**Kick-off: pan-tilt laser terminal for the station's outside platform**

Our laboratory needs a small terminal that exchanges data by laser with our ground station from an outside platform of the space station. Our own flight hardware group will build two a year: one for ground tests, one to fly.

**What it must do**
- Carry 100 Mbit/s Ethernet both ways. The ground station listens at 1550 nm. It sends its data and beacon at 1565 nm.
- Point ±30° in pan and in tilt, slew at 3°/s, and stay on the beacon through a pass. The ground is 400 km away at the nearest.
- Let us watch the pointing unit at work, with a view all round.

**What it must fit**
- A flat adapter plate, which takes up to ten M6 screws from above. We can have the threads placed anywhere in a field of 400 × 500 mm.
- An envelope of 520 × 600 × 420 mm (wide, long, high), at every pointing angle and with all coverings on.
- 12 kg at most.
- 28 V DC: 36 W during a pass, and 45 W when heaters run as well. The power cord ends in an M12 A-coded socket. The Ethernet cord has an M12 D-coded plug. Both arrive at the rear.
- One pin of the power connector is an enable line. Without it nothing may move or emit.

**What it must survive**
- Launch at 0.04 g²/Hz random vibration, unpowered.
- The way from cabin air to vacuum through the airlock.
- Sun and shade outside, with the equipment between -20 and 50 °C. Its heat leaves through the adapter plate.

The crew can work on it with hand keys in the cabin. Nobody touches it outside.

Materials, processes and suppliers are open. Please come back with a layout, the launch load cases, and an honest list of what only a test can settle.

The designer's answer:

**What the pass and the launch ask**

The station moves at about 7.7 km/s. At 400 km that is 7.7/400 = 0.019 rad/s, or 1.1°/s, so the 3°/s slew sets the top speed. In orbit the head weighs nothing, and the joints work mostly against grease and bending cables. I allow 1 N m steady and 2 N m at peak for each.

Launch is the hard case. I estimate 1.8 kg for the tilting head with its cradle, swaying at about 113 Hz. The 3-sigma acceleration is 3√(π/2 · 113 · Q · 0.04): 25 g at Q 10 and 36 g at Q 20. At 36 g the head pushes with 1.8 × 36 × 9.81 = 640 N.

**Move the head, not a mirror**

One layout keeps the optics still and steers a flat mirror. My apertures span 78 mm. For ±30° of beam the mirror stands at up to 60° of incidence, so it must be 78/cos 60° = 156 mm long, and it lies bare to the sun. I tilt the whole head instead, 90 × 100 mm in section, in a yoke that pans on a pedestal.

A one-armed yoke would be simpler. But the tilt bearing then sits 74 mm from the head's middle, and the same 640 N, acting fore and aft, makes 47 N m there. Its two rows act 23 mm apart, so each takes 2.0 kN from the moment and 0.3 kN directly, against a rating of 2.1 kN. So there are two uprights, 12 mm thick in 7075, with a drive in the right one and an idler in the left. The idler is held endwise both ways, so both uprights share the side load. The left upright is solid, which stiffens the head sideways. A lapped 0.8 mm shim under the idler's housing lets the yoke go together unbent.

**Three apertures**

A shared telescope would need only one large lens. But 0.2% of even a 20 mW seed laser, reflected at one lens face, is 40 µW, and I expect under 1 µW from the ground. So receiving, sending and acquisition have separate apertures, with objectives of 40, 25 and 25 mm. A 6 nm filter at 1565 nm stands ahead of each receiving objective, in parallel light. The acquisition detector is 3 mm wide behind 100 mm of focal length, so it sees ±15 mrad.

Each objective sits in three arcs of silicone. Between 20 and -20 °C the aluminium closes on the 40 mm lens by about 13 µm a side, and 0.5 mm of silicone takes that as under 2.6% of strain, since it shrinks too. Air passes between the arcs and leaves through two 4 mm holes in the back cover.

**Coarse joints and a fine lens**

A stepper without a gear moves 1.8°, or 31 mrad, at a step, which is far too coarse. A worm would slide on its grease in vacuum. I use a 100:1 strain wave gear, which makes a full step 0.31 mrad. The rest is done by a 6 mm lens on four bronze wires in the transmit path. Shifted 0.3 mm ahead of an objective of 50 mm focal length, it turns the beam by 0.3/50 = 6 mrad, about 19 steps. The wires take 0.12 to 0.15 N/mm, so full travel needs under 0.05 N. The coils give 0.17 N at peak. At launch a rubber bumper stops the lens holder after 0.4 mm, while the coils are still 0.4 mm from their magnets.

Pan and tilt share one drive design. At 0.65 A its motor gives 0.091 N m. I allow 0.05 for cold grease and detent, and at 70% efficiency the joint gets 0.041 × 100 × 0.7 = 2.9 N m. The need is 2 N m and the gear is rated 5 N m. At 3°/s the motor turns at 50 rpm.

The output shaft is titanium and runs in a back-to-back pair, 35 × 44 × 5. At -20 °C an aluminium shaft would shrink 18 µm away from the steel rings; titanium moves about 2 µm. The housing stays aluminium, and at 50 °C it opens about 17 µm round the outer rings, so a threaded ring clamps them endwise.

Limit switches trip at 31.5°. Metal stops follow at 32° in pan and 33° in tilt.

**Holding it still on the way up**

The crew has hand keys, so the pan axis gets two bolted locks, which come off in the cabin. Each bridges pedestal and upright with four M5 screws and four 5 mm pins. I estimate 1.6 kN a pin at 29 g, so 2.0 kN at 36 g: 2,000/19.6 = 102 MPa of shear.

The tilt axis has no lock. The head is balanced by a 14 mm front wall, but its inertia still rings on the gear. I estimate 14 to 21 N m there, depending on damping. The gear's cup is clamped by six M3 screws at 3.7 kN each on a 12 mm circle: 6 × 3,700 × 0.15 × 0.006 = 20 N m. The plate that carries the gear's ring is held by four M2.5 screws at about 1.2 kN each on a 47 mm circle, and grips less: 4 × 1,200 × 0.15 × 0.0235 = 17 N m. So the shake test must be notched if the gear would see more than 15 N m. The launch itself can't be notched, so before release the tilt axis must get a lock too, which the crew takes off in the cabin. Its size and mass, and how far it relieves the tilt bearings, have to be worked out.

Two of the ten M6 screws stand 30 mm behind the pedestal's rear screws, to keep the base plate from rocking there.

**Made two at a time**

For two sets a year no mould or die makes sense. Structure is milled from 6061 and 7075, rings and barrels are turned, and lids and covers are laser-cut sheet. Milling asks for open pockets with round corners: the 22 mm base plate is pocketed to a 2.5 mm floor between 4 mm ribs that cross under the screws. Blankets of glass cloth over metallised film are cut flat by laser, then folded and sewn, so every face is a flat panel.

Motors, gears, bearings, encoders, lenses, detectors, lasers and the camera core are bought. The camera has two fisheye lenses back to back and stands on a post to the right of the yoke, placed so that a straight key still reaches the lock screws.

**Boards, cables and heat**

Five boards and the fibre amplifier lie in six milled trays behind the gimbal, in stacks of four and two. Two more boards ride in the head. The enable line switches the converters of the motors and the laser. The motors' 12 V is also to run up to the head and hold on a switch in the supply of the fine lens's coil driver, so that the coils go dead with the motors. Neither that line nor the switch is in the model yet. Heat runs through the trays into the base plate.

The harnesses and the fibre cross each joint in a free loop. At the pan joint the data harness has about 140 mm and the fibre 115 mm; full pan takes 82 mm.

**Assembly and service**

Each drive is built on the bench, and the last piece of its gear, the wave generator, goes in on the motor through a 29 mm bore. Pedestal, pan drive, crossmember and right upright follow, then the head, and the left upright closes the yoke. The detectors are set through an 80 × 78 mm window in the head's rear before its boards go in, and soldered before the second board closes the way. Blankets come last. The hood and the electronics cover hold by hook-and-loop tape and lift off.

**Check against the brief**

The model doesn't have the tilt lock yet, which is due before release.

- Envelope: met. 461 mm wide, 542 mm long, and about 375 mm high with the head on its tilt stop.
- Mass: met by estimate, 9.8 to 10.4 kg without the tilt lock; to be weighed.
- Mounting: met. Ten M6 in a 340 × 460 mm plate. They go in before the blankets are dressed.
- Connectors: met. An M12 A-coded inlet with pins and an M12 D-coded socket, both at the rear.
- Power: not shown yet. With 0.7 A in the motors, as the model still has it, the terminal would draw 1.3 A × 28 V = 36.4 W, which is over the 36 W. So they are to run at 0.65 A: with two phases of 3.5 ohm in each motor that saves 2 × 2 × 3.5 × (0.7² − 0.65²) = 0.9 W, which leaves 35.5 W in a pass. With the drive heaters it is about 40 W of 45, or 42 W if the head's 2 W heater isn't in the 1.3 A. Both to be measured. The 1.3 A is rounded, by up to 0.05 A or 1.4 W, so before release the draw must be added up board by board, unrounded. Only that and the measurement can tell whether 0.65 A is low enough.
- Range: met, ±30° on both axes inside switches and stops.
- Slew: met, with 2.9 N m against 2.
- Enable line: met for the motors and the laser, whose converters stand still without it. Missed for the fine lens: with a supply of their own the coils can still shift it 0.3 mm inside the head. The 12 V line and the switch that cut them must be added before release.
- View all round: met by two opposed fisheyes. The gimbal is seen from one side and from below the head.
- Data rate and hold on the beacon: to be tested, once a link budget with the ground station's power and aperture is worked out.
- -20 to 50 °C, and heat into the adapter: to be tested. The amplifier sits in the top tray of its stack, with the longer way down, so how much warmer than the adapter it gets has to be calculated before release.
- Crew work: met for the pan locks. Eight screws with one hand key, then two locks pulled off. The tilt lock will add its own screws, and it is still to be shown that a key reaches them past the head's blankets.
- Airlock: vents are provided; to be tested.
- Launch: missed as long as the tilt axis has no lock, and the weakest point. With the lock it is still to be tested. I estimate 57 to 81% of the static rating at the worst ball of the tilt pair, where I want 55% for a pointing bearing. Near Q 20 the tilt drive's motor plate could also slip without notching, and then the gear's clamp. I would have liked to spare the crew a third lock, but the gear's risk is too high for that.
- Two a year: met, with no tooling that needs a series.

design.py (build123d, millimetres) builds the pieces and their assembly, and ends with product, the parts list, where each made piece names the folder of its shop programs. Its other words: bodies: what moves as one, the first standing still; joins: how the copies of a body hold; joints: a tree, each at 0 in the pose drawn; after: joints that move first; couples: gears, screws, belts and cables; cables: drawn only; order: each copy with the way it comes from, and how far; show: about six seconds of the product at work; comes_out: pulls right out; flexes: a piece that bends as the hinge; bends: pressed aside as the other moves; yearly: how many are made in a year; spec: the ratings, loads, sizes and flows of such a product; drives: what moves each axis; tools: tool points with their payload; unit: two parts of one bought reducer or screw; tolerances: datums, sizes and fits that matter, by piece. Part 1 of 4:

FILE: design.py
"""A laser communication terminal with a pan-tilt gimbal, for an outside platform of the space station."""

import functools
import math

from build123d import *


# ---------------------------------------------------------------- axes
PLATE_T = 22  # top of the base plate
PAN_Z = 104  # output face of the pan drive
TILT_Z = 245
TRAVEL = 30  # pan and tilt, each way
PAN_STOP, TILT_STOP = 32, 33  # metal stops beyond the limit switches, each way
RATIO = 100
FINE_TRAVEL = 0.3  # lens shift, each way

# ---------------------------------------------------------------- fastenings
PITCH = {2: 0.4, 2.5: 0.45, 3: 0.5, 4: 0.7, 5: 0.8}
CLEAR = {2: 2.4, 2.5: 2.9, 3: 3.4, 4: 4.5, 5: 5.5, 6: 6.6}
CAP_HEAD = {2: (3.8, 1.5), 2.5: (4.5, 2), 3: (5.5, 2.5), 4: (7, 3), 5: (8.5, 4)}  # ISO 4762: head, key
BUTTON_HEAD = {2.5: (4.7, 1.4, 1.5), 3: (5.7, 1.65, 2), 4: (7.6, 2.2, 2.5)}  # ISO 7380: head, height, key
SUNK_HEAD = 5.6  # ISO 10642 M2.5
FIT = 0.02  # a pilot is this much under its bore
LEAD = 0.4  # lead-in chamfer
EDGE_BREAK = 0.3  # cut by the programs, and not drawn
DOWEL_D, DOWEL_L, DOWEL_HOLE, DOWEL_SLOT = 3, 8, 5, 3.6
PRESS_D = 2.98  # reamed for a hardened dowel
PIN_D, PIN_L, PIN_HOLE, PIN_SLOT = 2, 6, 4, 2.6
BUSH_D = 6  # hole for a grommet
SHIM_T = 0.8  # each shim is chosen and lapped to suit
TAG_T, TAG_EYE, EARTH_DEEP = 0.3, 10.5, 8  # solder tag of an earth lead, on an M3 screw
STRAP_W, STRAP_T, STRAP_HEAD = 2.5, 1, (4.4, 4.4, 3.2)  # cable tie
TIE_FOOT, TIE_SADDLE, TIE_SLOT = (8, 8, 1), (7, 3, 4), (STRAP_W + 1, STRAP_T + 1)  # its bonded aluminium mount

# ---------------------------------------------------------------- drive module: z = 0 is the output face, the motor lies below
PILOT_D, PILOT_L = 15, 4
FLANGE_D, FLANGE_T = 40, 7
OUTPUT_HOLES = [(x, y) for x in (-15, 15) for y in (-7.5, 7.5)]
OUTPUT_DOWEL = (12, 0)
OUTPUT_SUNK = 3.5
BEARING_D, BEARING_OD, BEARING_B, BEARING_BALL, BEARING_BALLS = 35, 44, 5, 2, 36
BEARING_Z = -8  # outer face of the pair
SHOULDER_D = 38
RING_Z = BEARING_Z - 2 * BEARING_B
RING_OD, RING_T = 41, 5  # encoder ring
NUT_Z = RING_Z - RING_T
NUT_THREAD, NUT_OD, NUT_T, FINE_PITCH = 34, 39, 5, 0.75
RELIEF_W = 1.5
SHAFT_END = NUT_Z - NUT_T
SHAFT_BORE = 29.5
RETAINER_THREAD, RETAINER_ID, RETAINER_T = 46, 40.6, 5  # a labyrinth of 0.3 round the flange
SPANNER_W, SPANNER_DEEP = 3.2, 1.5
MOUTH_Z, NOSE_D = -2, 50
BLOCK_Z, BLOCK_T, BLOCK_W, BLOCK_CHAMFER = -13, 13, 54, 3
BLOCK_HOLES = [(x, y) for x in (-21.5, 21.5) for y in (-21.5, 21.5)]
TAIL_D, TAIL_END = 52, -35
TAIL_CIRCLE = 47
GEAR_OD, GEAR_W, GEAR_PD, GEAR_CIRCLE = 40, 5, 27.94, 35  # strain wave set, size 11
GEAR_Z = -31  # face of the circular spline toward the cup
CUP_L, CUP_BOSS, CUP_BOSS_T, CUP_BORE, CUP_CIRCLE = 17.2, 17.8, 2.35, 6, 12  # the size 11 cup, whose boss takes six M3
CUP_SCREW = 3
CUP_Z = GEAR_Z + CUP_L
CLAMP_T, CLAMP_SPIGOT = 1.5, 5
HUB_D, HUB_L = 12.5, 3.6
MOTOR_Z, MOTOR_W, MOTOR_CORNERS, MOTOR_L, MOTOR_PILOT, MOTOR_SHAFT, ROTOR_D = -42, 42, 51, 20, 22, 5, 26  # NEMA 17
MOTOR_HOLES = [(x, y) for x in (-15.5, 15.5) for y in (-15.5, 15.5)]
MOTOR_SUNK = 4.5
GEAR_WAY, MOTOR_RING_T = 29, 3  # the wave generator goes in last, through this bore
READER_Z, READER_NOSE, READER_BODY, READER_PITCH = RING_Z - 3, (10, 6), (24, 9, 5), 17
HEATER = (30, 9, 0.3)
SWITCH = (12.8, 6.5, 5.8)
SWITCH_PITCH, SWITCH_FREE, SWITCH_PRESS = 6.5, 7.8, 1.8  # holes; tip of the lever; its travel to the metal stops: it trips at 1.4 and lies flat at 2.6
SWITCH_PLATE_T, SWITCH_SET, SWITCH_SLOT = 2.5, 0.8, 2.2  # each switch slides on its plate, and is set to trip at 31.5 degrees
SWITCH_PLATE = [(5.5, 2.2), (-5.5, 2.2), (-9, -4.5), (-9, -10.2), (0.3, -10.2), (5.5, -1)]
SWITCH_CLAMPS = [(-1, -7), (-6.5, -7)]

# ---------------------------------------------------------------- pedestal, locks and pan stops
YOKE_W, YOKE_D = 148, 60
PEDESTAL_H = PAN_Z + BLOCK_Z - BLOCK_T - PLATE_T
PEDESTAL_FOOT, PEDESTAL_TOE, PEDESTAL_NECK = 112, 2, 43
PEDESTAL_WALL, PEDESTAL_POCKET, PEDESTAL_R = 4, 40, 4.5
PEDESTAL_ARCH = (44, 41)  # wide, high
FOOT_HOLES = [(x, y) for x in (-60, 60) for y in (-44, 44)]
FOOT_DOWELS = [(FOOT_HOLES[0][0], y) for y in (-36, 36)]
PEDESTAL_EARTH = (36, 24)
LOCK_T, LOCK_H, LOCK_Z, LOCK_SUNK = 10, 52, 92, 2
LOCK_Y, LOCK_LOW, LOCK_HIGH = 13.5, 72.5, 109.5
SHEAR_Y, SHEAR_D, SHEAR_L, SHEAR_OUT = 24, 5, 12, 5  # four pins behind each lock, 1.6 kN each at 29 g
SHEAR_BORE, SHEAR_HOLE, SHEAR_SLOT = SHEAR_D + FIT, 5.5, 5.6  # a stock reamer over the pins, so that a lock comes off by hand
STOP_BLOCK, STOP_LIP, STOP_BED = (16, 23, 17.3), 2.8, 15
STOP_PLACES = ((PAN_STOP, 38), (-PAN_STOP, -50))  # turn of the yoke, place along its front face
STOP_HOLES = [(-4.5, 19), (4.5, 19)]
STOP_SEAT = 8

# ---------------------------------------------------------------- yoke
UPRIGHT_T, UPRIGHT_TOP, UPRIGHT_CHAMFER = 12, 35, 5
INNER_X = YOKE_W / 2 - UPRIGHT_T
CROSS_T = 13
CROSS_SCREW_Y, CROSS_DOWEL_Y, CROSS_SUNK = 5, 19, 5.4  # under the locks
CROSS_EARTH, UPRIGHT_EARTH = (22, 24), (12, -31.5)
UPRIGHT_POCKET = (54, 120, 203, 10, 5.5)  # on the right: wide, from z, to z, deep, radius
STOP_RADIUS, STOP_SLOT, STOP_DEEP = 36, 3.4, 3.6
STRIKER_T, STRIKER_LOW, STRIKER_SCREW_Z = 4, -12, 5
STRIKER_X, STRIKER_HOLES = (20, 42), (24.5, 37.5)
BRACKET_HOLES = (-47, -40)
BRACKET_OUTLINE = [(-62, STRIKER_LOW), (-41, STRIKER_LOW), (-41, 0), (-35, 0), (-35, 12), (-63, 12), (-63, 38), (-73, 38), (-73, 1), (-62, 1)]

# ---------------------------------------------------------------- idler in the left pod, placed like a drive
# Its pair of bearings is held both ways, so the two uprights share the head's side load; they bend enough to take up heat and errors of length.
IDLER_D, IDLER_OD, IDLER_B, IDLER_Z = 12, 21, 5, -8  # bearings 71801, face to face, which lets the trunnion lean
IDLER_SEAT, IDLER_LIP = IDLER_Z - 2 * IDLER_B, 18.5
IDLER_THREAD, IDLER_PITCH, IDLER_SPANNER = 23, 0.5, 1
TRUNNION_T, TRUNNION_SHOULDER = 5, 14.5
IDLER_NOSE, IDLER_NOSE_Z, IDLER_FLOOR, IDLER_COLLAR, IDLER_END = 30, -5, -19.5, -20, -32
IDLER_FACE = BLOCK_Z - SHIM_T
IDLER_CHAMFER, IDLER_ROOM, IDLER_CIRCLE, IDLER_TURNS = 9, 49, 38, (-120, 120, 180)
LID_T = 1.5
LID_HOLES = [(x, y) for x in (-19.8, 19.8) for y in (-19.8, 19.8)]
WRAP_SCREW_X, WRAP_SCREW_Z, IDLER_WALL = 9.5, -27.5, 4
ARM_W, ARM_L, ARM_T, ARM_END, ARM_PIN, ARM_SWITCH = 6, 18, 5, -27.5, 3.9, 13.75
ARM_SUNK = 3.2

# ---------------------------------------------------------------- cradle
CHEEK_X, CHEEK_T, CHEEK_W, CHEEK_L, CHEEK_STEP = INNER_X - 1, 11, 26, 116, 41
BAR_L, BAR_W, BAR_T = 2 * (CHEEK_X - CHEEK_T), CHEEK_W / 2, 7
BAR_SCREW_Y, BAR_PIN_Y, BAR_SUNK, BAR_HOLES = -4.5, -10, 3.2, (-28, 0, 28)
SHIELD_T, SHIELD_TOP, SHIELD_GAP, SHIELD_EAR = 6, 72, 62, 43.5
BAR_DOWELS = (-36, 36)
SHIELD_SCREW_Z, SHIELD_SUNK, SHIELD_FOOT = 46, 3, (6, 5)
HEAD_TIE_AT, HEAD_TIE_D = (-66, 58), 14  # on the back of the shield
TIE_GAP = 52

# ---------------------------------------------------------------- optical head, about the crossing of the axes
HEAD_W, HEAD_H, HEAD_FRONT, HEAD_REAR = 90, 100, -62, 108
BAR_Z = (HEAD_H + BAR_T) / 2
FRONT_WALL, REAR_WALL, HEAD_WALL, LUG_Z, BENCH_R = 14, 2.5, 3.5, 41, 5.5  # the thick front wall balances the head on the tilt axis
BAYS = ((HEAD_FRONT + FRONT_WALL, -11.5), (-1.5, 45), (55, 99))
COVER_T, COVER_FRONT, COVER_H = 1, -56, 96
COVER_HOLES = [(y, z) for y in (-51.5, 50, 103.5) for z in (-44.5, 44.5)]  # all clear of the yoke
REAR_WINDOW = (80, 78, 4.2)  # the detectors are set and soldered through it
BACK_HOLES = [(x, z) for x in (-30, 30) for z in (-44.5, 44.5)]
BACK_VENTS, BACK_VENT_D = [(x, -12) for x in (-30, 30)], 4  # the head's air leaves here, under the hood
BENCH_EARTH = (-34, 50)
RECEIVE, TRANSMIT, ACQUIRE = (12, 17), (12, -27), (-24, -27)
FACE_T, FACE_BOSS_R, FACE_CORNER_R = 10, 33, 23
FACE_SCREWS, FACE_SUNK = [(-36, -6), (35, -6)], 6
JIG_HOLE = (37, -40)
BIG_APERTURE, BIG_WINDOW, BIG_WINDOW_T, SEAL_CORD, SEAL_ROOM = 44, 48, 3, 2, 1.6
SMALL_APERTURE, SMALL_WINDOW, SMALL_WINDOW_T, SMALL_SEAT = 25, 28, 2, 6.5
# Each glass sits in three arcs of silicone, so thick that they shrink and grow as the gap between glass and aluminium does. The filter's thickness is also their length.
BIG_BARREL = dict(flange=51, body=44, length=40, lens=40, bond=0.5, filter=3, seat=20, stop=37, mouth=31, baffle=6, sunk=0)
SMALL_BARREL = dict(flange=32, body=29, length=30, lens=25, bond=0.3, filter=2, seat=18, stop=23, mouth=19, baffle=7, sunk=0)
TRANSMIT_BARREL = dict(SMALL_BARREL, length=45, seat=15.9, mouth=15, sunk=0.6)  # its shim moves it this much each way, to collimate the beam
BARREL_FLANGE_T, BOND, FILTER_GAP, BOND_RISE = 3, 0.05, 0.5, 2.5
VENT_TURNS, VENT_W, VENT_D, VENT_RISE = (90, 210, 330), 6, 1.5, 1.2  # air passes between the arcs, and through the barrel into the bench
BULKHEAD_Y, BULKHEAD_T, BULKHEAD_W, BULKHEAD_SCREW_X = 28, 5, 87.6, 30
BULKHEAD_PIN_X, BULKHEAD_PIN_L, BULKHEAD_PIN_IN = 18, 10, 4.5  # they stand proud, to be drawn
BULKHEAD_BACK = BULKHEAD_Y + BULKHEAD_T
FILTER_D, FILTER_T, COLLIMATOR_D = 15, 2, 8
CUBE, FOLD = 12.7, (-3, RECEIVE[1])
TRACK_LENS_D, TRACK_LENS_T, TRACK_LENS_R = 6, 1.5, 6.2  # plano-concave: carries the folded beam's focus on to its detector
SEAT = (34, 14, 8)
SEAT_X, SEAT_Z = (RECEIVE[0] + FOLD[0]) / 2, RECEIVE[1] - CUBE / 2 - SEAT[2] / 2 + 1
SEAT_HOLES = (-12, 12)
QUADRANT_D, DIODE_D, CAN_RIM = 8.2, 4.7, 0.6  # TO-5 and TO-46 cans
DETECTOR_MOUNT, DETECTOR_LEG, DETECTOR_TOE = (12, 23.5, 3), (8.5, 12.5), 21  # wide, long, thick at the can and the foot; its leg from and to, and the foot's end, above the axis
DETECTOR_SCREWS, DETECTOR_SET = [(x, 17.5) for x in (-3, 3)], 0.5  # each mount is shifted onto its spot, up to this much each way
PCB_T, HEAD_BOARD = 1.6, (82, 78)
HEAD_BOARD_HOLES = [(x, z) for x in (-36, 36) for z in (-33, 33)]
STANDOFFS = (30, 15)
DETECTOR_Y = BULKHEAD_BACK + STANDOFFS[0]
SERVO_Y = DETECTOR_Y + PCB_T + STANDOFFS[1]
FIBRE_HOLE, COIL_WAY = 11, (34, -6)
FIBRE_THREAD, FIBRE_PLUG_Z = 8, (-14.5, -19, -54)  # FC/APC, M8 x 0.75: mouth of the nut, end of the socket, end of the boot
PLUG_AT, PLUG, PLUG_BODY, PLUG_SLOT, PLUG_PITCH = (-18, 90), (30, 16, 10), (20.3, 6.9), (20.8, 7.8), 24.5  # Micro-D, MIL-DTL-83513, 25 ways

# ---------------------------------------------------------------- fine pointing stage: z = 0 on the bulkhead, +z toward the aperture
FINE_PLATE, FINE_PLATE_T, FINE_SCREW, FINE_BORE = 28, 3, 10.5, 5.5
POST_IN, POST_T, POST_W, POST_TOP = 9.8, 3, 8, 24
HOLDER_W, HOLDER_T, WIRE_FREE = 10, 5, 15
HOLDER_Z = FINE_PLATE_T + WIRE_FREE
WIRE_D, WIRE_HOLE = 0.2, 0.4  # potted in their holes, which insulates them; the four take 0.15 N a mm, and a pair of coils gives 1.1 N an ampere
WIRES = [(x, y) for x in (-3.8, 3.8) for y in (-3.8, 3.8)]
FINE_LENS_D, FINE_LENS_SEAT = 6, 2.5
COIL_T, MAGNET = 2, (8, 6, 2)
NOSE_W, NOSE_L, BUMPER_T, BUMPER_GAP = 7, 2.5, 1.5, 0.4  # the holder's nose meets the bumper while the coils are still 0.4 off the magnets
GEL_T = 3
# The shroud shuts in the transmit beam from the bulkhead to the barrel; z = 0 on the bulkhead.
SHROUD_W, SHROUD_L, SHROUD_WALL, SHROUD_FOOT, SHROUD_SCREW_X = 32, 28.5, 1.5, (44, 3), 19
SNOUT_W, SNOUT_END, SPIGOT_D, SPIGOT_END, SPIGOT_BORE, BEAM_D = 15, 40.5, 14, 49, (11, 10), 4.5
SAMPLER, SAMPLER_Z, SAMPLER_WELL = 5, 34.2, 7.3
SHROUD_LEAD = (6.2, 7, 3)  # hole of the coil lead's grommet: x, z, diameter

# ---------------------------------------------------------------- monitor camera, about the middle of its foot
CAMERA_AT = (149, -30)  # a straight driver passes behind it to the lock screws
CAMERA_W, CAMERA_D, CAMERA_TOP, CAMERA_CHAMFER, CAMERA_BACK_T, CAMERA_WALL = 45, 18, 137, 10, 3, 2
FISHEYE_D, FISHEYE_Z, BEZEL_W = 24, 116.5, 1.5
CAMERA_SCREWS = [(x, z) for x in (-12.5, 12.5) for z in (100, 132.5)]
CAMERA_SUNK, CAMERA_SUNK_D = 2, 4.4  # counterbore for M2, DIN 974-1
CAMERA_LOW_SCREWS = [(-12.5, 8.5), (12.5, 8.5)]
CORE_W, CORE_LOW, CORE_HIGH, CORE_NECK, CORE_HEAD = 36, 16, 94, 19, 27
THERMAL_PAD, PAD_GAP = (30, 1.5, 60), 1.2
GUSSET_T, GUSSET_H, GUSSET_FOOT, GUSSET_TOP, GUSSET_POCKET, SOLE_T = 5, 68, 48, 16, 2.5, 5
GUSSET_SCREWS = [(y, z) for y in (-3.2, 3.2) for z in (24.5, 61.5)]
SOLE_HOLES = [(x, y) for x in (-14, 14) for y in (-16, 16)]

# ---------------------------------------------------------------- electronics and base plate
TRAY, TRAY_WALL, TRAY_CORNER, TRAY_R = (146, 196, 26), 2, 12, 5.5
TRAY_HOLES = [(x, y) for x in (-67, 67) for y in (-92, 92)]
TRAY_WINDOW, TRAY_WINDOW_Y = (84, 22), -79
STACKS = (((-27, 258), 4), ((123, 258), 2))  # place, trays
BOARD, BOARD_Y, BOARD_Z, BOSS_D = 120, 10, 6, 8
BOARD_HOLES = [(x, y) for x in (-55, 55) for y in (-55, 55)]
PORT_D, PORT_Z, PORT_CIRCLE, PORT_PIN_D = 16.2, 13.5, 5.5, 1  # M12 panel connectors, IEC 61076-2-101
TRAY_LID_T, ROD_IN = 2, 9
SPOOL_T, SPOOL_D, SPOOL_H = 3, 92, 10
AMPLIFIER = (70, 45, 12)
AMPLIFIER_HOLES = [(x, y) for x in (-31.5, 31.5) for y in (-19, 19)]
LASER_AT, LASER, LASER_FLANGE = (25, 15), (12.7, 21, 8), (12.7, 30, 1)  # 14-pin butterfly case
LASER_HOLES = [(x, y) for x in (-4.45, 4.45) for y in (-13, 13)]
LASER_BED, LASER_WINDOW, LASER_ROWS = (13, 31), (14.4, 32.4, 1), 10  # boss of the tray; opening in the board; each row of pads from the middle
LASER_PINS = [(s * LASER_ROWS, s * 2.54 * k) for s in (-1, 1) for k in range(-3, 4)]  # 1 to 14; the leads are bent down and soldered in
GAP_PAD, GAP_PADS = (90, 24, 4.5), ((0, -4), (8, -26))  # under the converters, and under the stepper drivers
PLUGS = {  # the boards' sockets along their front edges
    "power": dict(bus=-38, head=-14, laser=30), "driver": dict(bus=-38, pan=-4, tilt=30), "controller": dict(bus=-38, link=14, camera=38),
    "modem": dict(bus=-38, head=-2, link=14, laser=32), "laser": dict(power=-30, data=-10, amplifier=8),
}
PLUG_Z = 4  # middle of a socket over its board's underside
HEAD_PLUGS = dict(trunk=(-18, -20), detectors=(18, -29), coils=(26, 8), heater=(-20, 8), monitor=(31, 10))  # on the head's boards
PLATE_X, PLATE_Y = (-140, 200), (-80, 380)
PLATE_FLOOR, PLATE_RIB, PLATE_RIM, PLATE_R, PLATE_SPLIT = 2.5, 4, (12, 8), 12, (100, 110)
PEDESTAL_MOUNTS, MOUNT_BOSS = [(x, 74) for x, y in FOOT_HOLES if y > 0], 18  # bosses on the ribs behind the pedestal, which keep it from rocking
MOUNT_HOLES = [*[(x, y) for x in (PLATE_X[0] + 8, PLATE_X[1] - 8) for y in (PLATE_Y[0] + 8, PLATE_SPLIT[1], PLATE_Y[1] - 8)], (FOOT_HOLES[-1][0], PLATE_Y[0] + 8), (48, PLATE_Y[1] - 8), *PEDESTAL_MOUNTS]  # M6 of the platform's adapter
CABLE_WAYS = [(0, 44, 88, 16), (-10, 110, 80, 16), (-27, 166, 84, 16), (123, 166, 84, 16), (CAMERA_AT[0], CAMERA_AT[1] + 16, 12, 30), (CAMERA_AT[0], 110, 12, 16), (48, 138, 44, 26)]  # x, y, wide, long
CABLE_WAY_Z = 5

# ---------------------------------------------------------------- blankets: glass cloth over film layers
CLOTH, CLOTH_R, HEM_W = 1, 2, 12
WRAP_T, WRAP_REAR, WRAP_OFF = 2, -15, 1.5  # it stands off the head's sides, over the covers' screws
PAD = (20, 15, 2)  # hook-and-loop tape
EYELET_D, EYELET_RIM, EYELET_SHEET = 3, 6, 0.3  # set through a tab of foil that is folded in between all the layers
COVER_REAR = 365
# Panels are outlines; a flap is (from, to, fold angle, outline beyond its fold, further flaps), and lies to the left of its fold.
SKIRT_PANEL = [
    [(198, -92), (-112, -128), (-131, -138), (-150, -66), (-148, -30), (-162, 36), (-166, 364), (-103, 364), (-103, 158.5), (199, 158.5), (199, 364), (226, 364), (220, 162), (210, 158), (202, -86)],
    [(-81, -59.5), (80, -59.5), (80, 58), (-81, 58)],  # round the pedestal
    [(119, -59), (187, -59), (187, -4), (119, -4)],  # round the camera
]
SKIRT_FLAPS = [
    ((198, -92), (-112, -128), -17, [(327, 23), (180, 51), (-19, 68), (-24, 13)]),
    ((210, 158), (202, -86), -27, [(232, 25), (109, 26), (1, 11)]),
    ((226, 364), (220, 162), -75, [(201, 11), (137, 18), (60, 14), (0, 9)]),
    ((-150, -66), (-148, -30), -14, [(14, 14), (11, 33), (4, 33)]),
    ((-79, -59.5), (-3, -59.5), 69, [(76, 62), (5, 62)]),
    ((0, -59.5), (75, -59.5), 67, [(77, 59), (1, 56), (17, 33)]),
    ((128, -59), (170, -59), 50, [(41, 26), (1, 26)]),
    ((187, -56), (187, -7), 62, [(49, 14), (0, 14)]),
]
CORNER_PANEL = [[(-160, 38), (-100, 38), (-100, 26), (-158, 26)]]
CORNER_FLAPS = [((-160, 38), (-100, 38), 33, [(60, 100), (17, 99), (9, 56), (-4, 43)])]
WRAP_X, WRAP_L, WRAP_SIDE = HEAD_W / 2 + WRAP_OFF - CLOTH_R, WRAP_REAR - HEAD_FRONT, HEAD_H - 2 * CLOTH_R
WRAP_PANEL = [[(WRAP_X, WRAP_REAR), (WRAP_X, HEAD_FRONT), (-WRAP_X, HEAD_FRONT), (-WRAP_X, WRAP_REAR)]]
WRAP_FLAPS = [
    *[((s * WRAP_X, a), (s * WRAP_X, b), -90, [(WRAP_L, WRAP_SIDE), (0, WRAP_SIDE)], ((0, WRAP_SIDE), (WRAP_L, WRAP_SIDE), -90, [(WRAP_L, under), (0, under)]))
      for s, a, b, under in ((1, WRAP_REAR, HEAD_FRONT, 61.5), (-1, HEAD_FRONT, WRAP_REAR, 27))],
    ((-21, HEAD_FRONT), (1 - WRAP_X, HEAD_FRONT), -90, [(25, 2), (25, 16), (0, 16)]),
]
CRADLE_PANEL = [[(47, -1), (47, -15), (-47, -15), (-47, -1)]]
CRADLE_FLAPS = [((47, -15), (-47, -15), 6, [(94, 14), (0, 8)], ((0, 8), (94, 14), -14, [(95, 17), (45, 17), (0, 19)]))]
HOOD_FLAP, HOOD_TOP = [(-47, 28), (-22, 28), (-19, 136), (-26, 135), (-41, 60)], 62
IDLER_FOLD, IDLER_FLAT = BLOCK_W / 2 - CLOTH_R, 17.3
IDLER_PANEL = [[(IDLER_FLAT, -IDLER_FOLD), (-IDLER_FLAT, -IDLER_FOLD), (-IDLER_FOLD, -IDLER_FLAT), (-IDLER_FOLD, IDLER_FLAT), (-IDLER_FLAT, IDLER_FOLD), (IDLER_FLAT, IDLER_FOLD), (IDLER_FOLD, IDLER_FLAT), (IDLER_FOLD, -IDLER_FLAT)]]
IDLER_FLAPS = [(tuple(p + (q - p) * 0.8 / math.dist(a, b) for p, q in zip(a, b)), tuple(q + (p - q) * 0.8 / math.dist(a, b) for p, q in zip(a, b)), 90, [(math.dist(a, b) - 1.6, long), (0, long)])
               for a, b, long in zip(IDLER_PANEL[0], IDLER_PANEL[0][1:] + IDLER_PANEL[0][:1], (13, 17, 20, 20, 20, 20, 20, 18))]
FLANGE_OUTLINE = [(221, 13), (267, 14), (279, 154), (244, 155), (243, 182), (-105, 181), (-106, 155), (-140, 154), (-182, 24), (-157, 24), (-92, 166), (221, 160)]
# The pod, the hood and the cover are sewn from flat panels. Each face is a point on its inside and the way that it looks out.
# A pattern is a face and the faces round it, anticlockwise. A name alone is a cut edge; in a list, a lap that is sewn under that face; with edges of its own, a panel beyond a fold.
LAP_W, LAP_IN, SEAM_GAP, RELIEF = 10, 8, 0.05, 0.6
POD = dict(mouth=((0, 0, 0), (-1, 0, 0)), end=((51, 0, 0), (1, 0, 0)), front=((0, -YOKE_D / 2 - CLOTH, 0), (0, -1, 0)), shoulder=((0, -22, 29), (0, -4, 9)), top=((0, 0, BLOCK_W / 2 + PAD[2]), (0, 0, 1)),
           rear=((0, 37, 0), (1, 16, 0)), bottom=((0, 0, -38), (1, 0, -10)), chin=((0, -22, -38), (1, -12, -15)))
POD_PATTERN = ("front", ("chin", "mouth", ("bottom", "mouth", ("rear", "mouth", ["top"], "end"), "end"), "end"), ("end", "chin", ["bottom"], ["rear"], ["top"], "shoulder"), ("shoulder", "end", ("top", "end", "rear", "mouth"), "mouth"), "mouth")
HOOD = dict(mouth=((0, 27, 0), (0, -1, 0)), top=((0, 0, HOOD_TOP), (0, 0, 1)), right=((56, 0, 0), (1, 0, 0)), left=((-56, 0, 0), (-1, 0, 0)), bottom=((0, 0, -HEAD_H / 2 - PAD[2]), (0, 0, -1)), rear=((0, 135, HOOD_TOP), (0, 30, -1)))
HOOD_PATTERN = ("top", "mouth", ("right", "mouth", ("bottom", "mouth", ["left"], "rear"), "rear"), ("rear", ["right"], ["bottom"], ["left"]), ("left", "rear", "bottom", "mouth"))
EAR_PEAK = (56 + CLOTH, 93, 75)  # the hood's corner seam stands up here
EAR = dict(side=(EAR_PEAK, (1, 0, 0)), front=(EAR_PEAK, (-13, -6, 19)), back=(EAR_PEAK, (-4, 10, 35)), top=((0, 0, HOOD_TOP + CLOTH), (0, 0, 1)), foot=((0, 0, 50), (0, 0, -1)), start=((0, 58, 0), (0, -1, 0)), end=((0, 131, 0), (0, 1, 0)))
EAR_PATTERN = ("side", "foot", "end", ("back", "end", "top", "front"), ("front", "back", "top"), "start")
CROWN = (55, 147, 116)
COVER = dict(top=(CROWN, (0, 0, 1)), slope=(CROWN, (1, 0, 4)), front=(CROWN, (7, -100, 16)), left=((-162, 0, 0), (-11, 0, 5)), side=((212, 150, 0), (20, -1, 0)), ramp=((222, COVER_REAR, 140), (1, -28, 40)),
             foot=((0, 0, 0), (0, 0, -1)), rear=((0, COVER_REAR, 0), (0, 1, 0)))
COVER_PATTERN = ("top", "front", ("slope", "front", ("side", "front", "foot", "rear", "ramp"), "ramp"), "ramp", ("left", "ramp", "rear", "foot", "front"))
COVER_FRONT_PATTERN = ("front", "foot", ["side"], ["slope"], ["top"], ["left"])
COVER_RAMP_PATTERN = ("ramp", "top", "slope", ["side"], "rear", ["left"])
SEAMS = [(160, 38, 0), (264, 36, -20), (330, 85, -35), (208, 7, 90), (332, 7, 90)]  # tapes on the cover's side: y, height, lean
FLANGE_TAPES = [(210, 175.5, 90), (110, 175.5, 90), (20, 175.5, 90), (250, 95, -5)]  # x, height, lean
SKIRT_TAPES = [(183, 105, 5), (202, 115, -2), (86, -2, 0), (-136, -8, -4)]  # x, y, turn
HEM_TAPES = [(0, 226, 24, 79), (0, 121, 37.5, 85), (0, 30, 45.5, 85), (1, 177, 10, 90)]  # beside the skirt's hems: flap, place, turn
FLAP_PATCHES = [(4, 47, 54, 0), (4, 9, 30, 85), (5, 42, 52, 2), (5, 70.5, 25, 89)]  # on the skirt's hems: flap, place, turn

UP, DOWN, RIGHT, LEFT, FRONT, BACK = (0, 0, 1), (0, 0, -1), (1, 0, 0), (-1, 0, 0), (0, -1, 0), (0, 1, 0)
STAND, HANG = (Align.CENTER, Align.CENTER, Align.MIN), (Align.CENTER, Align.CENTER, Align.MAX)
CUT = Mode.SUBTRACT


def facing(way, points):
    """Places at the points, with z along way."""
    return [Plane(p, z_dir=way).location for p in points]


def level(points, z):
    return [(x, y, z) for x, y in points]


def upright(points, y):
    return [(x, y, z) for x, z in points]


def circle_of(d, turns):
    return [(d / 2 * math.cos(math.radians(a)), d / 2 * math.sin(math.radians(a))) for a in turns]


def drill(way, points, d, depth, lead=0):
    """Holes into the face that looks along way."""
    with Locations(*facing(way, points)):
        Cylinder(d / 2, depth, align=HANG, mode=CUT)
        if lead:
            Cone(d / 2, d / 2 + lead, lead, align=HANG, mode=CUT)


def counterbore(way, points, screw, depth, sunk, wide=None):
    drill(way, points, CLEAR[screw], depth)
    drill(way, points, wide or CAP_HEAD[screw][0] + 0.5, sunk)


def slot(way, at, long, wide, depth, along):
    """A slot into the face that looks along way."""
    with BuildSketch(Plane(at, x_dir=along, z_dir=way)) as outline:
        SlotOverall(long, wide)
    extrude(outline.sketch, -depth, mode=CUT)


def polygon(points):
    """A face with these corners, looking up whichever way they run."""
    area = sum(a[0] * b[1] - b[0] * a[1] for a, b in zip(points, [*points[1:], points[0]]))
    return Face(Wire.make_polygon(points if area > 0 else points[::-1]))


def turned(section):
    """Revolves a half section of (diameter, z) corners about z."""
    revolve(Plane.XZ * polygon([(d / 2, z) for d, z in section]), Axis.Z)


def slab(x, y, z, mode=Mode.ADD):
    """A block between two values on each axis."""
    with Locations((sum(x) / 2, sum(y) / 2, sum(z) / 2)):
        Box(abs(x[1] - x[0]), abs(y[1] - y[0]), abs(z[1] - z[0]), mode=mode)


def across(half):
    return (-half, half)


GEAR_HOLES = circle_of(GEAR_CIRCLE, range(0, 360, 60))
CUP_HOLES = circle_of(CUP_CIRCLE, range(0, 360, 60))
TAIL_HOLES = circle_of(TAIL_CIRCLE, range(0, 360, 90))
IDLER_HOLES = circle_of(IDLER_CIRCLE, IDLER_TURNS)
PORT_PINS = circle_of(PORT_CIRCLE, range(45, 360, 90))
READER_HOLES = [(x, READER_Z) for x in across(READER_PITCH / 2)]
SWITCH_HOLES = [(x, 0) for x in across(SWITCH_PITCH / 2)]
FINE_HOLES = [(x, y) for x in across(FINE_SCREW) for y in across(FINE_SCREW)]
ROD_HOLES = [(cx + x, cy + y) for (cx, cy), _ in STACKS for x, y in TRAY_HOLES]

PEDESTAL_AT = Pos(0, 0, PLATE_T)
PAN_AT = Pos(0, 0, PAN_Z)
HEAD_AT = Pos(0, 0, TILT_Z)
TILT_AT = HEAD_AT * Pos(CHEEK_X, 0, 0) * Rot(0, -90, 0)
IDLER_AT = HEAD_AT * Pos(-CHEEK_X, 0, 0) * Rot(0, 90, 0)
DRIVES = (PAN_AT, TILT_AT)
POST_AT = Pos(*CAMERA_AT, PLATE_T)
LOCKS = [Rot(0, 0, a) * Pos(YOKE_W / 2, 0, LOCK_Z) for a in (0, 180)]
LOCK_HOLES = [(y, z - LOCK_Z) for y in across(LOCK_Y) for z in (LOCK_LOW, LOCK_HIGH)]
SHEAR_PINS = [(y, z - LOCK_Z) for y in across(SHEAR_Y) for z in (LOCK_LOW, LOCK_HIGH)]
STOP_BLOCKS = [Rot(0, 0, a) * Pos(t, -YOKE_D / 2, PEDESTAL_H) for a, t in STOP_PLACES]  # on the pedestal
# A switch's seat is the top of its plate, with y toward the lever.
STOP_SWITCH = Pos(-1.5, SWITCH_FREE - SWITCH_PRESS, STOP_BED + SWITCH_PLATE_T) * Rot(0, 0, 180)  # on a stop block
ARM_SWITCHES = [Rot(0, 0, s * TILT_STOP) * Pos(ARM_SWITCH, s * (ARM_W / 2 + SWITCH_FREE - SWITCH_PRESS), IDLER_FLOOR - SWITCH_PLATE_T) * Rot(0, 0, 90 + s * 90) * Rot(0, 180, 0) for s in (-1, 1)]  # in the idler
ARM_HANDS = (-1, 1)  # the idler's two switches and their plates lie as mirror images
TRAYS = [Pos(*at, PLATE_T + k * TRAY[2]) for at, count in STACKS for k in range(count)]  # power, drivers, controller, modem; laser, fibre
SHELVES = [tray * Pos(0, BOARD_Y, BOARD_Z) for tray in TRAYS]
PORTS = [TRAYS[k] * Pos(0, TRAY[1] / 2, PORT_Z) * Rot(-90, 0, 0) for k in (0, 3)]


def spot(place, point):
    """Where a point of a placed piece lies."""
    return tuple((place * Pos(*point)).position)


def on_axis(aperture, y):
    """On an optical axis of the head, with z toward the aperture."""
    return HEAD_AT * Pos(aperture[0], y, aperture[1]) * Rot(90, 0, 0)


FINE_AT = on_axis(TRANSMIT, BULKHEAD_Y)


# ================================================================ drive module
def shaft_outside():
    pilot, journal, relief = PILOT_D - FIT, BEARING_D, NUT_THREAD - 1.2
    return [(pilot - 2 * LEAD, PILOT_L), (pilot, PILOT_L - LEAD), (pilot, 0), (FLANGE_D, 0), (FLANGE_D, -FLANGE_T), (SHOULDER_D, -FLANGE_T), (SHOULDER_D, BEARING_Z), (journal, BEARING_Z),
            (journal, NUT_Z + 1), (NUT_THREAD, NUT_Z + 0.5), (relief, NUT_Z + 0.5), (relief, NUT_Z + 0.5 - RELIEF_W), (NUT_THREAD, NUT_Z + 0.5 - RELIEF_W), (NUT_THREAD, SHAFT_END + 0.5), (NUT_THREAD - 1, SHAFT_END)]


def output_face(depth):
    """Four M3 and a dowel: the same on both output shafts and on the trunnion."""
    drill(UP, level(OUTPUT_HOLES, 0), 3, depth)
    drill(UP, level([OUTPUT_DOWEL], 0), DOWEL_D, DOWEL_HOLE)


def driven_face(thickness):
    """The mate of an output face, on z = 0 of a piece that lies above it."""
    drill(DOWN, [(0, 0, 0)], PILOT_D, thickness, LEAD)
    counterbore(UP, level(OUTPUT_HOLES, thickness), 3, thickness, OUTPUT_SUNK, 6.5)
    drill(DOWN, level([OUTPUT_DOWEL], 0), DOWEL_D, DOWEL_HOLE)


def make_output_shaft():
    with BuildPart() as shaft:
        turned([*shaft_outside(), (SHAFT_BORE, SHAFT_END), (SHAFT_BORE, CUP_Z + 1), (CUP_BOSS, CUP_Z + 1), (CUP_BOSS, CUP_Z), (CUP_BORE, CUP_Z), (CUP_BORE, PILOT_L)])
        output_face(FLANGE_T - 0.5)
        drill(DOWN, level(CUP_HOLES, CUP_Z), CUP_SCREW, 8.5)
    return shaft.part


def housing_outside():
    nose, tail, low = NOSE_D - FIT, TAIL_D - FIT, BLOCK_Z - BLOCK_T
    corner = math.hypot(BLOCK_W, BLOCK_W - 2 * BLOCK_CHAMFER)
    return [(nose - 2 * LEAD, MOUTH_Z), (nose, MOUTH_Z - LEAD), (nose, BLOCK_Z), (round(corner), BLOCK_Z), (round(corner), low), (tail, low), (tail, TAIL_END + LEAD), (tail - 2 * LEAD, TAIL_END)]


def housing_inside():
    seat = BEARING_Z - 0.5
    return [(RETAINER_THREAD, MOUTH_Z), (RETAINER_THREAD, seat + RELIEF_W), (RETAINER_THREAD + 0.4, seat + RELIEF_W), (RETAINER_THREAD + 0.4, seat), (BEARING_OD + 2 * LEAD, seat), (BEARING_OD, seat - LEAD),
            (BEARING_OD, RING_Z), (RING_OD + 1, RING_Z), (RING_OD + 1, NUT_Z - 2), (GEAR_OD, NUT_Z - 2), (GEAR_OD, TAIL_END + LEAD), (GEAR_OD + 2 * LEAD, TAIL_END)]


def make_drive_housing():
    with BuildPart() as housing:
        turned(housing_outside() + housing_inside()[::-1])
        Box(BLOCK_W, BLOCK_W, -4 * TAIL_END, mode=Mode.INTERSECT)
        drill(UP, level(BLOCK_HOLES, BLOCK_Z), CLEAR[4], BLOCK_T)
        drill(DOWN, level(TAIL_HOLES, TAIL_END), 2.5, 7)
        with BuildSketch(Plane.XZ.offset(-BLOCK_W / 2)):  # window of the encoder's reader
            with Locations((0, READER_Z)):
                RectangleRounded(READER_NOSE[0], READER_NOSE[1] - 0.6, 2.1)
        extrude(amount=9, mode=CUT)
        drill(BACK, upright(READER_HOLES, BLOCK_W / 2), 2.5, 5.8)
    return housing.part


def spanner_slots(z, way, deep=SPANNER_DEEP):
    slab(across(RETAINER_THREAD), across(SPANNER_W / 2), (z, z - way * deep), CUT)


def make_preload_nut():
    with BuildPart() as nut:
        turned([(NUT_THREAD, 0), (NUT_OD, 0), (NUT_OD, -NUT_T), (NUT_THREAD, -NUT_T)])
        spanner_slots(-NUT_T, -1)
    return nut.part


def make_bearing_retainer():
    with BuildPart() as ring:
        turned([(RETAINER_ID, 0), (RETAINER_THREAD - 1, 0), (RETAINER_THREAD, 0.5), (RETAINER_THREAD, RETAINER_T - 0.5), (RETAINER_THREAD - 1, RETAINER_T), (RETAINER_ID, RETAINER_T)])
        spanner_slots(RETAINER_T, 1)
    return ring.part


def clamp_outside():
    spigot = CUP_BORE - FIT
    return [(spigot - 2 * LEAD, CLAMP_SPIGOT), (spigot, CLAMP_SPIGOT - LEAD), (spigot, 0), (CUP_BOSS, 0), (CUP_BOSS, -CLAMP_T)]


def make_cup_clamp():
    """Centres the gear's cup on the output shaft and spreads the screws' load."""
    with BuildPart() as clamp:
        turned([*clamp_outside(), (3, -CLAMP_T), (3, CLAMP_SPIGOT)])
        drill(UP, level(CUP_HOLES, 0), CLEAR[CUP_SCREW], CLAMP_T)
    return clamp.part


def motor_plate_inside():
    seat = GEAR_Z - GEAR_W
    return [(GEAR_OD, TAIL_END), (GEAR_OD, seat), (GEAR_WAY, seat), (GEAR_WAY, MOTOR_Z + LEAD), (GEAR_WAY + 2 * LEAD, MOTOR_Z)]


def make_motor_plate():
    thick = TAIL_END - MOTOR_Z
    with BuildPart() as plate:
        turned([*motor_plate_inside(), (TAIL_D - 0.4, MOTOR_Z), (TAIL_D - 0.4, TAIL_END)])
        drill(UP, level(MOTOR_HOLES, TAIL_END), 3, thick)
        drill(UP, level(GEAR_HOLES, TAIL_END), 2.5, thick)
        drill(UP, level(TAIL_HOLES, TAIL_END), CLEAR[2.5], thick)
    return plate.part


def motor_ring_outside():
    rim = GEAR_WAY - FIT
    return [(rim - 2 * LEAD, MOTOR_RING_T), (rim, MOTOR_RING_T - LEAD), (rim, 0)]


def make_motor_ring():
    """Bonded on the motor's boss, it centres the motor in the plate."""
    with BuildPart() as ring:
        turned([*motor_ring_outside(), (MOTOR_PILOT + FIT, 0), (MOTOR_PILOT + FIT, MOTOR_RING_T)])
    return ring.part


def bearing_ring(bore, outer):
    with BuildPart() as ring:
        with BuildSketch(Plane.XZ):
            with Locations(((bore + outer) / 4, BEARING_B / 2)):
                Rectangle((outer - bore) / 2, BEARING_B)
            chamfer(vertices(), 0.2)
            with Locations(((BEARING_D + BEARING_OD) / 4, BEARING_B / 2)):
                Circle(0.51 * BEARING_BALL, mode=CUT)
        revolve(axis=Axis.Z)
    return ring.part


def make_bearing_inner_ring():
    return bearing_ring(BEARING_D, (BEARING_D + BEARING_OD) / 2 - 0.6 * BEARING_BALL)


def make_bearing_outer_ring():
    return bearing_ring((BEARING_D + BEARING_OD) / 2 + 0.6 * BEARING_BALL, BEARING_OD)


def make_bearing_balls():
    pitch = (BEARING_D + BEARING_OD) / 2
    with BuildPart() as balls:
        turned([(pitch - 0.7, 2), (pitch + 0.7, 2), (pitch + 0.7, 3.9), (pitch - 0.7, 3.9)])
        with Locations((0, 0, BEARING_B / 2)), PolarLocations(pitch / 2, BEARING_BALLS):
            Sphere(BEARING_BALL / 2)
    return balls.part


def make_encoder_ring():
    with BuildPart() as ring:
        turned([(BEARING_D, 0), (SHOULDER_D, 0), (SHOULDER_D, -0.6), (RING_OD, -0.6), (RING_OD, -RING_T), (BEARING_D, -RING_T)])
    return ring.part


def make_encoder_reader():
    wide, high, thick = READER_BODY
    with BuildPart() as reader:
        slab(across(wide / 2), (BLOCK_W / 2, BLOCK_W / 2 + thick), (READER_Z - high / 2, READER_Z + high / 2))
        with BuildSketch(Plane.XZ.offset(-BLOCK_W / 2)):
            with Locations((0, READER_Z)):
                RectangleRounded(READER_NOSE[0] - 0.4, READER_NOSE[1] - 1, 2)
        extrude(amount=(BLOCK_W - RING_OD) / 2 - 0.25)
        counterbore(BACK, upright(READER_HOLES, BLOCK_W / 2 + thick), 2.5, thick, 1)
    return reader.part


def make_circular_spline():
    """The three parts of the gear set lie with the motor's side up."""
    with BuildPart() as ring:
        Cylinder(GEAR_OD / 2, GEAR_W, align=STAND)
        chamfer(ring.edges().filter_by(GeomType.CIRCLE), 0.01 * GEAR_OD)
        Hole(0.501 * GEAR_PD)  # teeth 0.3 high, drawn smooth
        drill(DOWN, level(GEAR_HOLES, 0), CLEAR[2.5], GEAR_W)
    return ring.part


def make_flexspline():
    d, t, low = 0.993 * GEAR_PD, 0.012 * GEAR_PD, -CUP_L
    with BuildPart() as cup:
        turned([(CUP_BORE, low), (CUP_BOSS, low), (CUP_BOSS, low + t / 2), (d - 8 * t, low + t / 2), (d - t, low + 4 * t), (d - t, -t), (d, 0), (d, GEAR_W), (d - 3 * t, GEAR_W),
                (d - 3 * t, low + 4.5 * t), (d - 9 * t, low + 1.5 * t), (CUP_BOSS, low + 1.5 * t), (CUP_BOSS, low + CUP_BOSS_T), (CUP_BORE, low + CUP_BOSS_T)])
        drill(DOWN, level(CUP_HOLES, low), CLEAR[CUP_SCREW], CUP_BOSS_T)
    return cup.part


def set_screw_places(radius):
    return [Rot(0, 0, a) * Pos(radius, 0, GEAR_W + HUB_L / 2) * Rot(0, 90, 0) for a in (0, -90)]


def make_wave_generator():
    d, ball, pitch, top = 0.95 * GEAR_PD, 0.07 * GEAR_PD, 0.82 * GEAR_PD, GEAR_W - 0.3
    race = [(pitch + 0.8 * ball, top), (pitch + 0.8 * ball, GEAR_W / 2), (pitch - 0.8 * ball, GEAR_W / 2), (pitch - 0.8 * ball, top)]
    with BuildPart() as plug:
        turned([(MOTOR_SHAFT, 0), (d, 0), (d, top), *race, (HUB_D, top), (HUB_D, GEAR_W + HUB_L), (MOTOR_SHAFT, GEAR_W + HUB_L)])
        with Locations((0, 0, GEAR_W / 2)), PolarLocations(pitch / 2, 23):
            Sphere(ball / 2)
        with Locations(*set_screw_places(HUB_D / 2)):
            Cylinder(1, HUB_D / 2, align=HANG, mode=CUT)
    return plug.part


def motor_slice(top, length):
    with BuildPart() as block:
        slab(across(MOTOR_W / 2), across(MOTOR_W / 2), (top - length, top))
        Cylinder(MOTOR_CORNERS / 2, 3 * MOTOR_L, mode=Mode.INTERSECT)
        drill(UP, level(MOTOR_HOLES, top), CLEAR[3], length)
    return block.part


def make_motor_caps():
    with BuildPart() as caps:
        add([motor_slice(0, 6), motor_slice(6 - MOTOR_L, 6)])
        Cylinder(MOTOR_PILOT / 2, 2, align=STAND)
        drill(UP, [(0, 0, 2)], MOTOR_SHAFT + 0.06, MOTOR_L + 1)
        drill(DOWN, level(MOTOR_HOLES, -MOTOR_L), 5.8, MOTOR_SUNK)
        slab(across(4.5), (MOTOR_W / 2, MOTOR_W / 2 + 4), (1 - MOTOR_L, 5.5 - MOTOR_L))  # keyed socket
    return caps.part


def make_motor_stator():
    with BuildPart() as stator:
        add(motor_slice(-6, MOTOR_L - 12))
        drill(UP, [(0, 0, 0)], ROTOR_D + 0.2, MOTOR_L)
    return stator.part


def make_motor_rotor():
    with BuildPart() as rotor:
        turned([(0, GEAR_Z - MOTOR_Z), (MOTOR_SHAFT - 0.6, GEAR_Z - MOTOR_Z), (MOTOR_SHAFT, GEAR_Z - MOTOR_Z - 0.3), (MOTOR_SHAFT, -6.1), (ROTOR_D, -6.1), (ROTOR_D, 6.1 - MOTOR_L), (MOTOR_SHAFT, 6.1 - MOTOR_L), (MOTOR_SHAFT, 1.5 - MOTOR_L), (0, 1.5 - MOTOR_L)])
    return rotor.part


def make_film_heater():
    with BuildPart() as film:
        Box(*HEATER, align=STAND)
    return film.part

def make_limit_switch():
    long, high, thick = SWITCH
    with BuildPart() as switch:
        slab(across(long / 2), (-1.5, high - 1.5), (0, thick))
        chamfer(switch.edges().filter_by(Axis.Z), 0.4)
        drill(DOWN, level(SWITCH_HOLES, 0), 2.1, thick)
        with Locations(*[(x, -3.25, thick / 2) for x in (-5.08, 0, 5.08)]):
            Box(0.5, 3.5, 1.2)
    return switch.part


def make_switch_lever():
    top = SWITCH[1] - 1.5
    with BuildPart() as lever:
        extrude(Pos(0, 0, 1.4) * polygon([(5.5, top), (4, top), (-2.5, SWITCH_FREE - 0.2), (-2.5, SWITCH_FREE), (4, top + 0.2), (5.5, top + 0.2)]), 3, dir=UP)
    return lever.part


def make_switch_plate():
    with BuildPart() as plate:
        with BuildSketch():
            add(polygon(SWITCH_PLATE))
            fillet(vertices(), 1.5)
            with Locations(*SWITCH_CLAMPS):
                SlotCenterToCenter(2 * SWITCH_SET, SWITCH_SLOT, rotation=90, mode=CUT)
        extrude(amount=-SWITCH_PLATE_T)
        drill(UP, level(SWITCH_HOLES, 0), 2, SWITCH_PLATE_T)
    return plate.part


def switch_clamps(hand=1):
    return [(hand * x, y) for x, y in SWITCH_CLAMPS]


# ================================================================ base plate, pedestal and locks
def plate_pockets():
    """Each pocket from x to x and from y to y. The ribs cross under the screws."""
    (x0, x1), (y0, y1), (xs, ys), half = PLATE_X, PLATE_Y, PLATE_SPLIT, PLATE_RIB / 2
    left, right, front, rear = x0 + PLATE_RIM[0] - half, x1 - PLATE_RIM[0] + half, y0 + PLATE_RIM[1] - half, y1 - PLATE_RIM[1] + half
    lines = lambda points, k, shift=0: sorted({p[k] + shift for p in points})
    rods = lines(ROD_HOLES, 0)
    rows = [ys, lines(ROD_HOLES, 1)[0], STACKS[0][0][1], lines(ROD_HOLES, 1)[1], rear]
    grids = [([left, *lines(FOOT_HOLES, 0), xs], [front, *lines(FOOT_HOLES, 1), ys]),
             ([xs, *lines(SOLE_HOLES, 0, CAMERA_AT[0]), right], [front, *lines(SOLE_HOLES, 1, CAMERA_AT[1]), ys]),
             ([left, *rods[:2]], rows), ([rods[2], right], rows)]
    return [((a + half, b - half), (c + half, d - half)) for gx, gy in grids for a, b in zip(gx, gx[1:]) for c, d in zip(gy, gy[1:])]


def make_base_plate():
    with BuildPart() as plate:
        slab(PLATE_X, PLATE_Y, (0, PLATE_T))
        fillet(plate.edges().filter_by(Axis.Z), 4)
        with BuildSketch(Plane.XY.offset(PLATE_FLOOR)):
            for x, y in plate_pockets():
                with Locations((sum(x) / 2, sum(y) / 2)):
                    RectangleRounded(x[1] - x[0], y[1] - y[0], min(PLATE_R, (x[1] - x[0]) / 2 - 1, (y[1] - y[0]) / 2 - 1))
            for x, y in PEDESTAL_MOUNTS:
                with Locations((x, y)):
                    Circle(MOUNT_BOSS / 2, mode=CUT)
                fillet(vertices().filter_by(lambda v: abs(v.X - x) < PLATE_RIB and abs(v.Y - y) < MOUNT_BOSS / 2), MOUNT_BOSS / 2)
        extrude(amount=PLATE_T, mode=CUT)
        with BuildSketch(Plane.XY.offset(CABLE_WAY_Z)):
            for x, y, wide, long in CABLE_WAYS:
                with Locations((x, y)):
                    RectangleRounded(wide, long, 5.5)
        extrude(amount=PLATE_T, mode=CUT)
        drill(UP, level(MOUNT_HOLES, PLATE_T), CLEAR[6], PLATE_T)
        drill(UP, level(MOUNT_HOLES, PLATE_T), 11, 12)
        drill(UP, level(FOOT_HOLES, PLATE_T), 5, 15)
        drill(UP, level(FOOT_DOWELS, PLATE_T), DOWEL_D, DOWEL_HOLE)
        drill(UP, level(ROD_HOLES + [(CAMERA_AT[0] + x, CAMERA_AT[1] + y) for x, y in SOLE_HOLES], PLATE_T), 4, ROD_IN + 2.6)
    return plate.part


def shear_holes(s, z):
    """For two pins of a lock, in the right (1) or left (-1) end face: a hole, and a slot that only clocks it."""
    drill((s, 0, 0), [(s * YOKE_W / 2, -s * SHEAR_Y, z)], SHEAR_BORE, SHEAR_HOLE)
    slot((s, 0, 0), (s * YOKE_W / 2, s * SHEAR_Y, z), SHEAR_SLOT, SHEAR_BORE, SHEAR_HOLE, BACK)


def make_pedestal():
    foot, top, wall = PEDESTAL_FOOT / 2, YOKE_D / 2, PEDESTAL_WALL
    side = [(foot, 0), (foot, PEDESTAL_TOE), (top, PEDESTAL_NECK), (top, PEDESTAL_H)]
    with BuildPart() as pedestal:
        with BuildSketch(Plane.YZ):
            add(polygon(side + [(-y, z) for y, z in side[::-1]]))
            fillet(vertices().filter_by(lambda v: abs(v.Y - PEDESTAL_NECK) < 0.01), 12)
        extrude(amount=YOKE_W / 2, both=True)
        with BuildSketch(mode=Mode.PRIVATE) as pockets:
            for s in (-1, 1):
                add(polygon([(s * wall / 2, wall), (s * (foot - 1.5 * wall), wall), (s * (top - 1.2 * wall), PEDESTAL_NECK), (s * wall / 2, PEDESTAL_NECK)]))
            fillet(vertices(), PEDESTAL_R)
        for s in (-1, 1):
            extrude(Plane.YZ.offset(s * YOKE_W / 2) * pockets.sketch, PEDESTAL_POCKET, both=True, mode=CUT)
        drill(UP, [(0, 0, PEDESTAL_H)], TAIL_D, PEDESTAL_H, LEAD)
        with BuildSketch(Plane.XZ):  # the cables rise through this arch, front and rear
            Rectangle(PEDESTAL_ARCH[0], 2 * PEDESTAL_ARCH[1])
        extrude(amount=foot, both=True, mode=CUT)
        counterbore(UP, level(FOOT_HOLES, PEDESTAL_H), 5, PEDESTAL_H, PEDESTAL_H - wall, 11)
        drill(DOWN, level(FOOT_DOWELS[:1], 0), DOWEL_D, wall)
        slot(DOWN, (*FOOT_DOWELS[1], 0), DOWEL_SLOT, DOWEL_D, wall, BACK)
        drill(UP, level(BLOCK_HOLES, PEDESTAL_H), 4, 10)
        drill(UP, level([PEDESTAL_EARTH], PEDESTAL_H), 3, EARTH_DEEP)
        drill(UP, [spot(block, (*p, 0)) for block in STOP_BLOCKS for p in STOP_HOLES], 3, 8)
        for s in (-1, 1):
            drill((s, 0, 0), [(s * YOKE_W / 2, y, LOCK_LOW - PLATE_T) for y in across(LOCK_Y)], 5, 11)
            shear_holes(s, LOCK_LOW - PLATE_T)
    return pedestal.part


def make_gimbal_lock():
    """Carries the yoke through transport and launch, so that the pan bearings don't. The crew takes it off in the cabin, before the terminal goes out through the airlock.

    Its pins take the shear. The upper two are placed to suit the built gimbal, so each lock keeps to its side.
    """
    with BuildPart() as lock:
        slab((0, LOCK_T), across(YOKE_D / 2), across(LOCK_H / 2))
        chamfer(lock.edges().filter_by(Axis.X), 2)
        counterbore(RIGHT, [(LOCK_T, y, z) for y, z in LOCK_HOLES], 5, LOCK_T, LOCK_SUNK, 10)
        drill(LEFT, [(0, y, z) for y, z in SHEAR_PINS], SHEAR_D, SHEAR_L - SHEAR_OUT + 0.5)
    return lock.part


def make_stop_block():
    """The striker meets the lip; the switch's plate lies behind it."""
    wide, long, high = STOP_BLOCK
    with BuildPart() as block:
        slab(across(wide / 2), (0, long), (0, high))
        chamfer(block.edges().filter_by(Axis.Z), 1)
        slab(across(wide), (STOP_LIP, long), (STOP_BED, high), CUT)
        counterbore(UP, level(STOP_HOLES, STOP_BED), 3, STOP_BED, STOP_BED - STOP_SEAT)
        drill(UP, [spot(STOP_SWITCH, (*p, -SWITCH_PLATE_T)) for p in switch_clamps()], 2, 6)
    return block.part


# ================================================================ yoke
def make_crossmember():
    with BuildPart() as cross:
        Box(2 * INNER_X, YOKE_D, CROSS_T, align=STAND)
        driven_face(CROSS_T)
        for s in (-1, 1):
            drill((s, 0, 0), [(s * INNER_X, y, CROSS_T / 2) for y in across(CROSS_SCREW_Y)], 5, 12.5)
            drill((s, 0, 0), [(s * INNER_X, y, CROSS_T / 2) for y in across(CROSS_DOWEL_Y)], DOWEL_D, DOWEL_HOLE)
        drill(FRONT, [(x, -YOKE_D / 2, STRIKER_SCREW_Z) for x in STRIKER_HOLES + BRACKET_HOLES], 3, 8)
        drill(DOWN, level([CROSS_EARTH], 0), 3, EARTH_DEEP)
    return cross.part
